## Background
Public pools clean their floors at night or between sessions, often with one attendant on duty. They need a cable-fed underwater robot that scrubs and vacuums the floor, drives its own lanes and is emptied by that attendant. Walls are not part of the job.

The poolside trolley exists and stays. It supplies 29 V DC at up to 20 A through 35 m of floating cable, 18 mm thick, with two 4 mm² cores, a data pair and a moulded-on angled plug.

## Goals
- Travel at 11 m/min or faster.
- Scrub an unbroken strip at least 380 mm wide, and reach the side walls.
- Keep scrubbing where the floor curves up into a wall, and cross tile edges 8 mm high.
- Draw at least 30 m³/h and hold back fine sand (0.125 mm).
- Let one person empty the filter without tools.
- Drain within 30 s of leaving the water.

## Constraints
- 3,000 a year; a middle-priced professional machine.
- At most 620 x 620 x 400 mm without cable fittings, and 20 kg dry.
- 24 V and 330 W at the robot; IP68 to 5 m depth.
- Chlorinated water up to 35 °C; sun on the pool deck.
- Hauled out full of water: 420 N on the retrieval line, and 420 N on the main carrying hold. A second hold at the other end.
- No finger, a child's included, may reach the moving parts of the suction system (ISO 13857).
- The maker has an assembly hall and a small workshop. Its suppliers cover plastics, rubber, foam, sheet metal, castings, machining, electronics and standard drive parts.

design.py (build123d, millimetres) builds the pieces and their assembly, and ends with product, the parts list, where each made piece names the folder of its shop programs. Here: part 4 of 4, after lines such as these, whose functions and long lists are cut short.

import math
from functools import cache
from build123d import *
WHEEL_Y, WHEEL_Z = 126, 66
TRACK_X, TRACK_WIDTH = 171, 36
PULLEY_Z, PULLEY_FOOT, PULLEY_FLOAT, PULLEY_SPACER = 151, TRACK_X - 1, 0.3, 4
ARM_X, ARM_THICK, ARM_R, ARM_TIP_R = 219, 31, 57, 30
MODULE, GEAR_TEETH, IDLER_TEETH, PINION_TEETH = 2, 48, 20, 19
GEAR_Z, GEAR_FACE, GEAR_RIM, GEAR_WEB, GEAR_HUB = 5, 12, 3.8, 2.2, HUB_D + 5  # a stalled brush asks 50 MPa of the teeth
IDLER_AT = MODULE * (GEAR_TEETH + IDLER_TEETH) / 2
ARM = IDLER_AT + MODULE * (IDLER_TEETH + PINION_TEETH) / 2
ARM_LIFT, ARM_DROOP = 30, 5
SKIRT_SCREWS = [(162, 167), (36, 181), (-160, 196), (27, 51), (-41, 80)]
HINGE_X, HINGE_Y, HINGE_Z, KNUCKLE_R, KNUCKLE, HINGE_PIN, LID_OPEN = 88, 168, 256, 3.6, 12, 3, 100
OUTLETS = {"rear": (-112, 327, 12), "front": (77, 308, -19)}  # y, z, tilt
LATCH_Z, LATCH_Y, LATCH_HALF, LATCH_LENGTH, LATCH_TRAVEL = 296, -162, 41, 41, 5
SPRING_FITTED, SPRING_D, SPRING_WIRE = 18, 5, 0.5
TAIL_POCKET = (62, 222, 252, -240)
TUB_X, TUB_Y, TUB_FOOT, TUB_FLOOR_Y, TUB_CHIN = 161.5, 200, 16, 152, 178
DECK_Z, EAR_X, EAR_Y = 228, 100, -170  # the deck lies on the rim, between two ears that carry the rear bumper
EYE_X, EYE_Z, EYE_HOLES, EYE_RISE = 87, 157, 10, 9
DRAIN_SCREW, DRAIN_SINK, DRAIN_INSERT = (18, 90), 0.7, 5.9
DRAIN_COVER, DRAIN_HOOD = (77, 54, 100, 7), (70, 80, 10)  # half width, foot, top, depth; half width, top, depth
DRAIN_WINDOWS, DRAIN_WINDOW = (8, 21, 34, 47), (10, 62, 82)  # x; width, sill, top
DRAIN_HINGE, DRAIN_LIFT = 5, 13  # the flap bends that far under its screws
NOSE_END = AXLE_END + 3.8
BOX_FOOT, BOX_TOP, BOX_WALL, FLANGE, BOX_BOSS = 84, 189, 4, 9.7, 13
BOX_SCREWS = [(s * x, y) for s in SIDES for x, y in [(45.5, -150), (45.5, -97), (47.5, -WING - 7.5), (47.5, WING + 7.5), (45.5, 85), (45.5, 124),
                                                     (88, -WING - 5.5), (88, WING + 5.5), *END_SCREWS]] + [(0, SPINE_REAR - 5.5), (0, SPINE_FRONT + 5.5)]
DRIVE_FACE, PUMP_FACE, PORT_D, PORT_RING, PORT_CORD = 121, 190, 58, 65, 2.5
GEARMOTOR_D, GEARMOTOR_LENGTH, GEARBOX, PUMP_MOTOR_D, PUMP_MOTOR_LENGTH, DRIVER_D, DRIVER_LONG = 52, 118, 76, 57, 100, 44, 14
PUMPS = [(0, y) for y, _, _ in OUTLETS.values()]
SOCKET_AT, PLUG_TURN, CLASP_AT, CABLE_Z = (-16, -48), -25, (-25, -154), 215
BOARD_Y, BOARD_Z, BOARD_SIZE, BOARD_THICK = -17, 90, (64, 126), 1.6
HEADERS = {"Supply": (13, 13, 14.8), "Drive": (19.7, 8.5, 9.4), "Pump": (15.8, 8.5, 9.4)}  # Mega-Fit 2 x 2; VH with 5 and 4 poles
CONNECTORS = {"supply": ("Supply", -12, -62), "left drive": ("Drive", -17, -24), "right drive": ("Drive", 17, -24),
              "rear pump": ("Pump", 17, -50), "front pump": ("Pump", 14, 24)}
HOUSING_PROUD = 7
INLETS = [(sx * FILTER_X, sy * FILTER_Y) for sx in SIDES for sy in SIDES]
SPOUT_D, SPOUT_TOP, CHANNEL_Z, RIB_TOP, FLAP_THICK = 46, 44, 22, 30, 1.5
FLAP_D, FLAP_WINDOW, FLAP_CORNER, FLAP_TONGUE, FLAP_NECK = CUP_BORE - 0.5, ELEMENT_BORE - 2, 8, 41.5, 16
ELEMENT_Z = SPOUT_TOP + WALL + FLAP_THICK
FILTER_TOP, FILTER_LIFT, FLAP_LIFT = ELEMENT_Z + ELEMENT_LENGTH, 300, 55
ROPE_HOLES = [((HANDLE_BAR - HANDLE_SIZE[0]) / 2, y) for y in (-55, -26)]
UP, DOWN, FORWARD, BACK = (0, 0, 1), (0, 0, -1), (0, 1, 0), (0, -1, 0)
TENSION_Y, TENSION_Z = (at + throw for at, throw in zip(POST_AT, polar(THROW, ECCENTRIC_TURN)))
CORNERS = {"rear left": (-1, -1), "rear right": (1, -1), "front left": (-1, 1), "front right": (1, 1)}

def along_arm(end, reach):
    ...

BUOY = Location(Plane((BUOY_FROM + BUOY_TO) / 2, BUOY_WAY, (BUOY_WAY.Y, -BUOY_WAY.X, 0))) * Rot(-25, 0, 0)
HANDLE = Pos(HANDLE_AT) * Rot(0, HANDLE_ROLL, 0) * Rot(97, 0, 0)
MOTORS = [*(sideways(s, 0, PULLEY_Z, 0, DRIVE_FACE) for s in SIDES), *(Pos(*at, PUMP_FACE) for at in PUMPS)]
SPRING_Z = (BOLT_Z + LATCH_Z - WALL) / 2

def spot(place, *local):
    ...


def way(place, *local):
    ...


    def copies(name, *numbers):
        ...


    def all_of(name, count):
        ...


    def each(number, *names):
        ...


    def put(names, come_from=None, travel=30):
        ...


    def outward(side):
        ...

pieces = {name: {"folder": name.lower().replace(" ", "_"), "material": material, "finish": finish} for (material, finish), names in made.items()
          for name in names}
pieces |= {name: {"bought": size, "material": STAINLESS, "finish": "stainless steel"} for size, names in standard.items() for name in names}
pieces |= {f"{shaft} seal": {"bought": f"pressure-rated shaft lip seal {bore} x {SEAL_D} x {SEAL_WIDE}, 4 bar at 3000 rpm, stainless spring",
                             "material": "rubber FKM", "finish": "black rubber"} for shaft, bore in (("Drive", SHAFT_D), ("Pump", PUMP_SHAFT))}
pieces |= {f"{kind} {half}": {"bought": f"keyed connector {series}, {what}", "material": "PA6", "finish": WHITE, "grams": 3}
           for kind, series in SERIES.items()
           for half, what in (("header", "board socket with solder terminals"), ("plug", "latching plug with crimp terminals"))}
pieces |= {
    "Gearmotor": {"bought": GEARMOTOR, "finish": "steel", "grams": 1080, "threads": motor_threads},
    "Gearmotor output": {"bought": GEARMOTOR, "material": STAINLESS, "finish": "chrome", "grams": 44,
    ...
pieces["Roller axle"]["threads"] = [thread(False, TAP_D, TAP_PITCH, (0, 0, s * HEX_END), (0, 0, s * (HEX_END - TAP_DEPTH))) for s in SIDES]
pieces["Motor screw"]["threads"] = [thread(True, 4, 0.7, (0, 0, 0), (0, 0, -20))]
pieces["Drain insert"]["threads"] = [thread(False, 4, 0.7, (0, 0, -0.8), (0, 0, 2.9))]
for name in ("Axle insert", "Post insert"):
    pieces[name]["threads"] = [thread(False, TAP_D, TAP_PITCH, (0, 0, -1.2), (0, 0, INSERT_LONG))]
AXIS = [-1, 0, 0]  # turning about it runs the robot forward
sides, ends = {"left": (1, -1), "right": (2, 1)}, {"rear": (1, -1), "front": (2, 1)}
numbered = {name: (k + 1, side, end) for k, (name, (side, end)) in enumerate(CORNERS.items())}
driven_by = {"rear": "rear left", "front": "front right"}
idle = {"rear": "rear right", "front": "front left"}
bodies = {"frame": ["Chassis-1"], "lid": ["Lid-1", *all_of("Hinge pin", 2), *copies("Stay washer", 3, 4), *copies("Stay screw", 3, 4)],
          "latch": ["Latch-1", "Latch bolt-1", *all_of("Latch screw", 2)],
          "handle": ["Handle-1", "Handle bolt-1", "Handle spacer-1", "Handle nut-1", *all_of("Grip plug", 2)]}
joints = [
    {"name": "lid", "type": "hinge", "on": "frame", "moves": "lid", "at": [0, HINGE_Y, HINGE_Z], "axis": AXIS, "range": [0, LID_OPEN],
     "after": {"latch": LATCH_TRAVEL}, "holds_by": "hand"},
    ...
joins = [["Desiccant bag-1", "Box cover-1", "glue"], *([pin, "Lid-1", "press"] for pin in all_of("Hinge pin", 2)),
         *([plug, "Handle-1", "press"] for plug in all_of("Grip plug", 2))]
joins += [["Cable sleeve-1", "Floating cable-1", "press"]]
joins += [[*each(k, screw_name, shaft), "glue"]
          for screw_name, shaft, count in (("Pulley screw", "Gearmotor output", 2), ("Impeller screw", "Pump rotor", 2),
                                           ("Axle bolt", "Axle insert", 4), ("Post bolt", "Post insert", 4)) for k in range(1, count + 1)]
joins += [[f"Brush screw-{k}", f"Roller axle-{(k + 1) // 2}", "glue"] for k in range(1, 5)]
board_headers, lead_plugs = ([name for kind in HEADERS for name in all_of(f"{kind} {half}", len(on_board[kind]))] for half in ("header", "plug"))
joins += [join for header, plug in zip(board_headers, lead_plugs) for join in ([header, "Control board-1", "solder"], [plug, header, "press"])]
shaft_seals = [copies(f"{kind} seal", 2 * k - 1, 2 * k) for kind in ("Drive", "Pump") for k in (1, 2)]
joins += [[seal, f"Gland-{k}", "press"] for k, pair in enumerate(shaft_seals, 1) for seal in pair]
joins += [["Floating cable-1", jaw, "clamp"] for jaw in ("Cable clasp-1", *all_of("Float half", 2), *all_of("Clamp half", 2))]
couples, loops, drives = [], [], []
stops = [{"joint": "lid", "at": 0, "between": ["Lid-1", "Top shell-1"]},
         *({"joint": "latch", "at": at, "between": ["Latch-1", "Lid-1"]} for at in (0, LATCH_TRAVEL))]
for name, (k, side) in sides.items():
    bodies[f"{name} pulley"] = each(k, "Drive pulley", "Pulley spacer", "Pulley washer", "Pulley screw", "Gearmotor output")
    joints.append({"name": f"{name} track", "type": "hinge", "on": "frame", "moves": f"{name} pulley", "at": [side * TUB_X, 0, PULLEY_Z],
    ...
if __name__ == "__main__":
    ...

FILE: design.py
    for name, (k, side, end) in numbered.items():
        track_name, n = ("left track", 1) if side < 0 else ("right track", 2)
        bodies |= {f"{name} wheel": [*each(k, "Wheel", "Wheel flange"), *copies("Flange screw", 3 * k - 2, 3 * k - 1, 3 * k)],
                   f"{name} tension roller": [f"Tension roller-{k}"],
                   f"{name} arm": [*each(k, "Arm plate", "Arm cover"), *copies("Arm screw", 2 * k - 1, 2 * k)]}
        joints += [
            {"name": f"{name} tension roller", "type": "hinge", "on": "frame", "moves": f"{name} tension roller",
             "at": [side * TRACK_X, end * TENSION_Y, TENSION_Z], "axis": AXIS},
            {"name": f"{name} arm", "type": "hinge", "on": "frame", "moves": f"{name} arm", "at": [side * NOSE_END, end * WHEEL_Y, WHEEL_Z],
             "axis": [end, 0, 0],
             "range": [-ARM_DROOP, ARM_LIFT], "lifted": True, "holds_by": "load"},
            {"name": f"{name} wheel", "type": "hinge", "on": f"{name} arm" if name in driven_by.values() else "frame", "moves": f"{name} wheel",
             "at": [side * TRACK_X, end * WHEEL_Y, WHEEL_Z], "axis": AXIS},
        ]
        couples += [{"follows": f"{name} wheel", "drive": track_name, "between": [f"Wheel-{k}", f"Drive pulley-{n}"], "belt": f"Track-{n}"},
                    {"follows": f"{name} tension roller", "drive": track_name, "between": [f"Tension roller-{k}", f"Drive pulley-{n}"],
                     "belt": f"Track-{n}", "crossed": True}]
        stops += [{"joint": f"{name} arm", "at": at, "between": [f"Arm cover-{k}", "Left skirt-1" if side < 0 else "Right skirt-1"]}
                  for at in (-ARM_DROOP, ARM_LIFT)]
        joins += [*([f"{kind} insert-{k}", "Chassis-1", "press"] for kind in ("Axle", "Post", "Drain")),
                  [*each(k, "Brush spacer", "Side brush"), "press"], [f"End cap-{k}", f"Roller core-{(k + 1) // 2}", "press"],
                  [*each(k, "Filter element", "Filter foot"), "press"], [f"Filter element-{k}", f"Filter top-{(k + 1) // 2}", "press"]]

    for name, (k, end) in ends.items():
        arm, side = driven_by[name], numbered[driven_by[name]][1]
        bodies[f"{arm} wheel"].append(f"Wheel gear-{k}")
        bodies |= {f"{name} idler": [f"Idler-{k}"],
                   f"{name} impeller": each(k, "Impeller", "Impeller screw", "Pump rotor"),
                   f"{name} roller": [*each(k, "Roller core", "Left brush sleeve", "Right brush sleeve", "Roller axle", "Pinion", "Roller bush"),
                                      *(c for part in ("End cap", "Side brush", "Brush spacer", "Brush washer", "Brush screw")
                                        for c in copies(part, 2 * k - 1, 2 * k))]}
        joints += [
            {"name": f"{name} idler", "type": "hinge", "on": f"{arm} arm", "moves": f"{name} idler",
             "at": [side * (ARM_X + GEAR_Z), *along_arm(end, IDLER_AT)], "axis": AXIS},
            {"name": f"{name} roller", "type": "hinge", "on": f"{arm} arm", "moves": f"{name} roller", "at": [side * ARM_X, *along_arm(end, ARM)],
             "axis": AXIS},
            {"name": f"{name} pump", "type": "hinge", "on": "frame", "moves": f"{name} impeller", "at": [*PUMPS[k - 1], PUMP_FACE],
             "axis": list(DOWN)},
        ]
        loops.append({"between": [f"{name} roller", f"{idle[name]} arm"], "at": [-side * ARM_X, *along_arm(end, ARM)], "axis": AXIS})
        couples += [{"follows": f"{name} idler", "drive": f"{arm} wheel", "ratio": -GEAR_TEETH / IDLER_TEETH,
                     "between": each(k, "Idler", "Wheel gear")},
                    {"follows": f"{name} roller", "drive": f"{name} idler", "ratio": -IDLER_TEETH / PINION_TEETH,
                     "between": each(k, "Pinion", "Idler")}]
        # 17 m3/h each; the driver's limit of 5.5 A sets the peak
        drives.append({"joint": f"{name} pump", "by": each(k, "Pump motor", "Pump rotor"), "rated": 0.3, "peak": 0.36, "speed": 17400})
        joins += [[*each(k, f"{hand} brush sleeve", "Roller core"), "press"] for hand in ("Left", "Right")]

    def on_both_sides(*names, travel=30, count=1, inward=False):
        """Steps that bring these copies in along x, first on the left and then on the right."""
        return [put([f"{name}-{(k - 1) * count + n + 1}" for name in names for n in range(count)], outward(-side if inward else side), travel)
                for k, side in sides.values()]

    def at_corners(name, travel, inward=False):
        return [put(copies(name, k, k + 2), outward(-side if inward else side), travel) for k, side in sides.values()]

    def arm_group(name):
        k, side, _ = numbered[name]
        inside = ("Wheel gear", "Idler", "Pinion") if name in driven_by.values() else ("Roller bush",)
        return [{"group": f"{name} arm", "steps": [put([f"Arm plate-{k}"]), *(put([f"{part}-{(k + 1) // 2}"], outward(side)) for part in inside),
                                                   put([f"Arm cover-{k}"], outward(side)),
                                                   put(copies("Arm screw", 2 * k - 1, 2 * k), outward(-side), 20)]},
                put([f"@{name} arm"], outward(side), 70)]

    def roller_group(name):
        """The roller is held between its arms, and the axle is pushed through all three."""
        k, end = ends[name]
        steps = [put([f"Roller core-{k}"]), put([f"Left brush sleeve-{k}"], outward(end), 220), put([f"Right brush sleeve-{k}"], outward(-end), 220),
                 put([f"End cap-{2 * k - 1}"], outward(-1), 40), put([f"End cap-{2 * k}"], outward(1), 40)]
        return [{"group": f"{name} roller", "steps": steps}, put([f"@{name} roller"], (0, end, 0), 90), put([f"Roller axle-{k}"], outward(1), 530)]

    def motor_group(k, motor, length):
        """Seals and shaft both enter the gland from the motor's side, behind the lips; then the whole goes through its port."""
        out, back = (way(MOTORS[k - 1], 0, 0, s) for s in (1, -1))
        four = range(4 * k - 3, 4 * k + 1)
        steps = [put([f"Gland-{k}"]), *(put([seal], back, 20) for seal in shaft_seals[k - 1][::-1]), {"put": [f"Gland seal-{k}"], "in_place": "opened"},
                 put(motor, back, 60), put(copies("Motor screw", *four), out, 25)]
        return [{"group": f"motor {k}", "steps": steps}, put([f"@motor {k}"], out, length + 45), put(copies("Gland screw", *four), out, 20)]

    def drain_steps(k, end):
        pair, out, back = (2 * k - 1, 2 * k), (0, end, 0), (0, -end, 0)
        return [put(copies("Drain insert", *pair), back, 15), put([f"Drain flap-{k}"], out),
                put(["Drain cover-1" if end > 0 else "Rear drain cover-1"], out), put(copies("Drain screw", *pair), out)]

    def filter_group(k):
        pair = (2 * k - 1, 2 * k)
        return [{"group": f"filter {k}", "steps": [put([f"Filter top-{k}"]),
                                                   *(put(copies(name, *pair), DOWN) for name in ("Filter element", "Inlet flap", "Filter foot"))]},
                put([f"@filter {k}"], UP, FILTER_LIFT)]

    def stay_screws(numbers, up):
        return [{"put": copies(name, *numbers), "path": [[0, 0, up * 16], [0, 20, 0], [0, 0, up * 100]]} for name in ("Stay washer", "Stay screw")]

    order = [
        put(["Chassis-1"]), *at_corners("Axle insert", 15, True), *at_corners("Post insert", 15, True),
        put(all_of("Rope eye", 2), BACK), put(all_of("Eye screw", 4), BACK), put(all_of("Eye washer", 4), FORWARD, 20),
        put(all_of("Eye nut", 4), FORWARD, 20),
        *drain_steps(*ends["rear"]), *drain_steps(*ends["front"]),
        put(["Pocket liner-1"], BACK, 40), put(["Front bumper-1"], FORWARD, 60), put(all_of("Front bumper screw", 4), BACK, 75),
        {"group": "tail", "steps": [put(["Rear bumper-1"]), put(["Rear grip-1"], UP), put(all_of("Grip screw", 2), DOWN, 20)]},
        put(["@tail"], BACK, 60), put(all_of("Rear bumper screw", 4), FORWARD, 50), put(all_of("Bumper foot screw", 2), FORWARD),
        {"group": "motor unit", "steps": [
            put(["Motor box-1"]), put(["Socket seal-1"], UP), put(["Cable socket-1"], UP), put(["Socket nut-1"], DOWN, 120),
            *(step for k in (1, 2) for step in motor_group(k, each(k, "Gearmotor", "Gearmotor output"), GEARMOTOR_LENGTH)),
            *(step for k in (1, 2) for step in motor_group(k + 2, each(k, "Pump motor", "Pump rotor"), PUMP_MOTOR_LENGTH)),
            # the leads are plugged with the cover 100 mm under the box
            {"group": "box cover", "steps": [put(["Box cover-1"]), put(["Box gasket-1"], UP), put(["Control board-1"], UP), put(board_headers, UP),
                                             put(all_of("Board screw", 4), UP, 15), put(["Desiccant bag-1"], UP), put(lead_plugs, UP)]},
            put(["@box cover"], DOWN, 100), put(all_of("Box screw", len(BOX_SCREWS)), DOWN, 20)]},
        put(["@motor unit"], UP, 230), put(all_of("Seat screw", 4), UP, 210),
        put(["Cable plug-1"], UP), put(["Cable clasp-1"], UP),
        *({"put": [name], "in_place": "threaded"} for name in ("Cable sleeve-1", "Floating cable-1")), put(["Clasp screw-1"], UP, 20),
        # the rear grid would bar the way of the cable's plug
        put(all_of("Intake grid", 2), UP, 45), put(all_of("Impeller", 2), UP), put(all_of("Impeller screw", 2), UP, 15),
        *at_corners("Wheel bushing", 20), *at_corners("Wheel", 85), *on_both_sides("Spindle bush", travel=55), *on_both_sides("Track", travel=90),
        *on_both_sides("Drive pulley", travel=80), *(step for name in ("spacer", "washer", "screw") for step in on_both_sides(f"Pulley {name}", travel=70)),
        *at_corners("Wheel flange", 40),
        *(put(copies("Flange screw", 3 * k - 2, 3 * k - 1, 3 * k), outward(side), 20) for k, side, _ in numbered.values()),
        *at_corners("Tension roller", 60), *at_corners("Eccentric", 50), *at_corners("Post washer", 12), *at_corners("Post bolt", 65),
        *(step for name in CORNERS for step in arm_group(name)), *at_corners("Axle washer", 15), *at_corners("Axle bolt", 105),
        *roller_group("rear"), *roller_group("front"),
        *at_corners("Side brush", 35), *at_corners("Brush spacer", 20), *at_corners("Brush washer", 20), *at_corners("Brush screw", 30),
        put(["Bottom plate-1"], DOWN, 80), put(all_of("Floor screw", 8), DOWN, 20),
        {"put": ["Deck-1"], "path": [[0, 0, 17.5], [0, 5, 0], [0, 0, 60]]}, put(all_of("Deck screw", 6), UP),
        put(["Rear duct-1", "Front duct-1"], UP), put(all_of("Duct screw", 4), UP, 120),
        put(all_of("Inner float", 2), UP, 80), *filter_group(1), *filter_group(2),
        {"group": "cover", "steps": [put(["Top shell-1"]), put(["Lid-1"], UP, 60),
                                     *({"put": [f"Hinge pin-{k}"], "path": [[side * 21, 0, 0], [side * 20, 0, 20]]} for k, side in sides.values()),
                                     put(all_of("Lid stay", 2), DOWN), *stay_screws((3, 4), -1), put(["Latch-1"], UP), put(["Latch spring-1"], DOWN),
                                     put(["Latch bolt-1"], DOWN, 40), put(all_of("Latch screw", 2), DOWN, 20)]},
        put(["@cover"], UP, 170), put(all_of("Shell screw", 4), UP, 90),
        *(step | {"aside": {name: [0, 0, 250] for name in (*bodies["lid"], *bodies["latch"], "Latch spring-1")}} for step in stay_screws((1, 2), 1)),
        put(["Left skirt-1"], outward(-1), 90), put(["Right skirt-1"], outward(1), 90),
        *on_both_sides("Skirt screw", travel=95, count=len(SKIRT_SCREWS)),
        *(put([f"{name}-{k}"], way(BUOY, 0, 0, -side), 40) for name in ("Float core", "Float half") for k, side in sides.values()),
        put(copies("Float screw", 1, 2, 3), way(BUOY, 0, 0, 1)), put(copies("Float screw", 4, 5, 6), way(BUOY, 0, 0, -1)),
        {"group": "handle", "steps": [put(["Handle-1"]), *(put([f"Grip plug-{k}"], way(HANDLE, side, 0, 0), 15) for k, side in sides.values()),
                                      put(["Handle spacer-1"], way(HANDLE, 0, 1, 0)),
                                      put(["Handle bolt-1"], way(HANDLE, 1, 0, 0), 80), put(["Handle nut-1"], way(HANDLE, -1, 0, 0), 15)]},
        put(["Clamp half-2"], way(HANDLE, 0, 0, -1)), put(["@handle"], way(HANDLE, 0, 0, 1), 40), put(["Clamp half-1"], way(HANDLE, 0, 0, 1)),
        *(put([f"Clamp screw-{k}"], way(HANDLE, 0, 0, -side), 20) for k, side in sides.values()),
    ]

    # Supply: 29 V, 20 A from the unit on the caddy, whose switch is the stop. The floating cable brings it, with the remote's data pair, to the socket and J1.
    # Its 35 m (0.31 ohm) leave 24.7 V at the rated 13.8 A, and 24 V with all four drivers at their limit, 16.2 A.
    # On the board: three fuses of 7 A; F1 feeds both gearmotors and U1 (5 V, 0.5 A), behind which U2 gives 3.3 V for controller, gyroscope,
    # transceiver, and the sensor of heat and damp that stops the robot.
    # A sensor of the total current lets the controller slow the pumps, to hold 12.8 A.
    # Left and right gearmotor: 2.2 A, 2.5 A at most, on J2 and J3, with speed command, direction and tacho on the same five-core leads.
    # Rear and front pump motor: 4.6 A, 5.5 A at most, from F2 and F3 on J4 and J5, with speed command and tacho; out of the water they race and are stopped.
    # All four keep their ground and supply. They lose 12 to 23 W each through their glands, and stay within 15 K of the water.
    def lead(d, name, *points):
        """With a service loop, so that it can be plugged while the cover is off."""
        kind, x, y = CONNECTORS[name]
        return {"d": d, "finish": "red rubber",
                "through": [*(["frame", list(at), list(heading)] for at, heading in points),
                            ["frame", [x, y, BOARD_Z + BOARD_THICK + HEADERS[kind][2] + HOUSING_PROUD], list(DOWN)]]}

    def drive_lead(name, s):
        return lead(4, f"{name} drive", ((s * 10, 0, PULLEY_Z - DRIVER_D / 2), DOWN), ((s * 23, 0, 116), outward(s)), ((s * 92, 0, 119), outward(s)),
                    ((s * 105, -13, 120), BACK), ((s * 92, -26, 121), outward(-s)), ((s * 30, -25, 121), outward(-s)))

    def rope(side, *points):
        eye_at = Vector(side * EYE_X, -TUB_Y - EYE_RISE - 2, EYE_Z)
        knot = [(eye_at + Vector(16, -22, -30), (-1, 0, 0.3)), (eye_at + Vector(0, -15, -14), (0, 0.3, 1)), (eye_at + Vector(0, -10, 5), (0, 1, 0.3)),
                (eye_at, DOWN), (eye_at + Vector(side * -4, -14, -18), (0, -0.6, -1))]
        return {"d": 5, "finish": "black rubber", "through": [*(["frame", list(at), list(heading)] for at, heading in (*knot, *points)),
                                                              *(["handle", spot(HANDLE, *ROPE_HOLES[side > 0], z), way(HANDLE, 0, 0, 1)]
                                                                for z in (-14, 6))]}

    driver_z = PUMP_FACE - PUMP_MOTOR_LENGTH + DRIVER_LONG / 2
    cables = [
        rope(-1, ((-58, -295, 89), (0.45, -0.85, -0.4)), ((-14, -356, 71), (0.7, -0.7, 0))),
        rope(1, ((62, -290, 152), (-0.45, -0.9, 0.2)), ((14, -384, 180), (-0.5, -0.85, 0)), ((-6, -410, 158), (0, 0, -1)),
             ((2, -376, 116), (0.7, 0.5, -0.5))),
        lead(6, "supply", ((*SOCKET_AT, BOX_TOP - 12), DOWN), ((1, -36, 158), (1, 0.2, -0.15)), ((20, -56, 153), (0, -1, -0.1)),
             ((0, -76, 149), (-1, 0, -0.1)), ((-22, -55, 145), (0, 1, -0.1)), ((0, -35, 141), (1, 0, -0.1)), ((19, -52, 138), (0, -1, -0.05)),
             ((4, -68, 133), (-1, 0.1, -0.15))),
        *(drive_lead(name, side) for name, (_, side) in sides.items()),
        lead(4, "rear pump", ((11, PUMPS[0][1] + 19, driver_z), (0.5, 0.87, 0)), ((24, -72, 112), (0.3, 0.3, 1)), ((29, -70, 164), UP),
             ((29, -57, 177), FORWARD), ((29, -44, 164), DOWN), ((27, -44, 134), (-0.2, -0.1, -1))),
        lead(4, "front pump", ((11, PUMPS[1][1] - 19, driver_z), (0.5, -0.87, 0.1)), ((24, 34, 101), (0.5, -0.87, 0)), ((45, 26, 101), outward(1)),
             ((92, 26, 101), outward(1)), ((104, 14, 103), BACK), ((92, 3, 106), (-1, 0, 0.1)), ((55, 14, 114), (-1, 0.3, 0.25)),
             ((27, 23, 121), (-1, 0.1, 0))),
    ]

    # The flow lifts the tongue of each inlet flap; it falls shut and keeps the dirt in when the pumps stop.
    tongue = FLAP_TONGUE / 2 + 0.2
    limbs = [{"name": f"flap {k}", "of": f"Inlet flap-{k}", "box": [[-tongue, -tongue, -1], [tongue, tongue, FLAP_THICK + 1]],
              "at": [x + tongue, y, ELEMENT_Z], "axis": list(FORWARD), "range": [0, FLAP_LIFT]} for k, (x, y) in enumerate(INLETS, 1)]
    flaps_open, flaps_shut = ({limb["name"]: angle for limb in limbs} for angle in (FLAP_LIFT, 0))
    # Out of the pool, the water in the tub opens both drain flaps and leaves through 2 x 900 mm2 of comb in about 20 s.
    limbs += [{"name": f"{name} drain", "of": f"Drain flap-{k}", "box": [[-60, -35, -1], [60, -DRAIN_HINGE, FLAP_THICK + 1]],
               "at": [0, end * (TUB_CHIN + FLAP_THICK), DRAIN_SCREW[1] - DRAIN_HINGE], "axis": [end, 0, 0], "range": [0, DRAIN_LIFT]}
              for name, (k, end) in ends.items()]

    def running(tracks, pumps):
        return {"left track": tracks, "right track": tracks, "rear pump": pumps, "front pump": pumps}

    product = {
        "name": "Tracked floor cleaner for public pools",
        "yearly": 3000,
        "pieces": pieces, "bodies": bodies, "joins": joins, "joints": joints, "stops": stops, "loops": loops, "couples": couples, "drives": drives,
        "rolls": {"along": list(FORWARD), "wheels": [[f"{name} wheel", f"Wheel-{k}"] for name, (k, side, _) in numbered.items() if side < 0],
                  "driven_by": "rear left wheel"},
        "springs": [{"copy": "Latch spring-1", "from": ["lid", [0, LATCH_Y - 2, SPRING_Z]],
                     "to": ["latch", [0, LATCH_Y - 2 - SPRING_FITTED, SPRING_Z]]}],
        "slings": [[name, "frame", "lid"] for name in all_of("Lid stay", 2)], "limbs": limbs, "cables": cables, "order": order,
        "show": [
            {"move": running(540, 3600) | flaps_open, "seconds": 1.8, "steady": True},
            {"move": running(720, 5400) | {"front right arm": 25}, "seconds": 0.7},
            {"move": running(900, 7200) | {"front right arm": 0, "rear left arm": 25}, "seconds": 0.7},
            {"move": running(360, 9000) | {"rear left arm": 0}, "seconds": 1.4},
            {"move": {"latch": LATCH_TRAVEL} | flaps_shut, "seconds": 0.3}, {"move": {"lid": LID_OPEN}, "seconds": 0.9},
            {"move": {"left filter": 180}, "seconds": 0.8},
        ],
        "spec": {
            "grams": 17500,
            "volts": 24, "watts": 330, "ip": 68,  # it runs under water, which cools the motors through their glands
            # the robot full of water, hung on both ropes or from its grip
            "loads": [*({"on": eye, "newtons": 210, "way": [0, -1, 0]} for eye in all_of("Rope eye", 2)),
                      {"on": "Rear bumper-1", "newtons": 420, "way": [0, -0.83, 0.56], "at": [0, -256, TAIL_POCKET[2] + 1]}],
            "flows": [*({"of": "water", "in": [x, y, CHANNEL_Z - 3], "out": [x, y, ELEMENT_Z + 100], "open": flaps_open, "bore": 16}
                        for x, y in INLETS[:1]),
                      {"of": "water", "in": [DRAIN_WINDOWS[0], TUB_CHIN - 12, DRAIN_WINDOW[1] + 10], "out": [0, TUB_CHIN + 5, DRAIN_COVER[1] - 2],
                       "open": {"front drain": DRAIN_LIFT}, "bore": 2},
                      *({"of": "water", "in": [25, y, DECK_Z - 10], "out": [0, y, z - 20], "bore": 2} for y, z, _ in OUTLETS.values())],
        },
    }
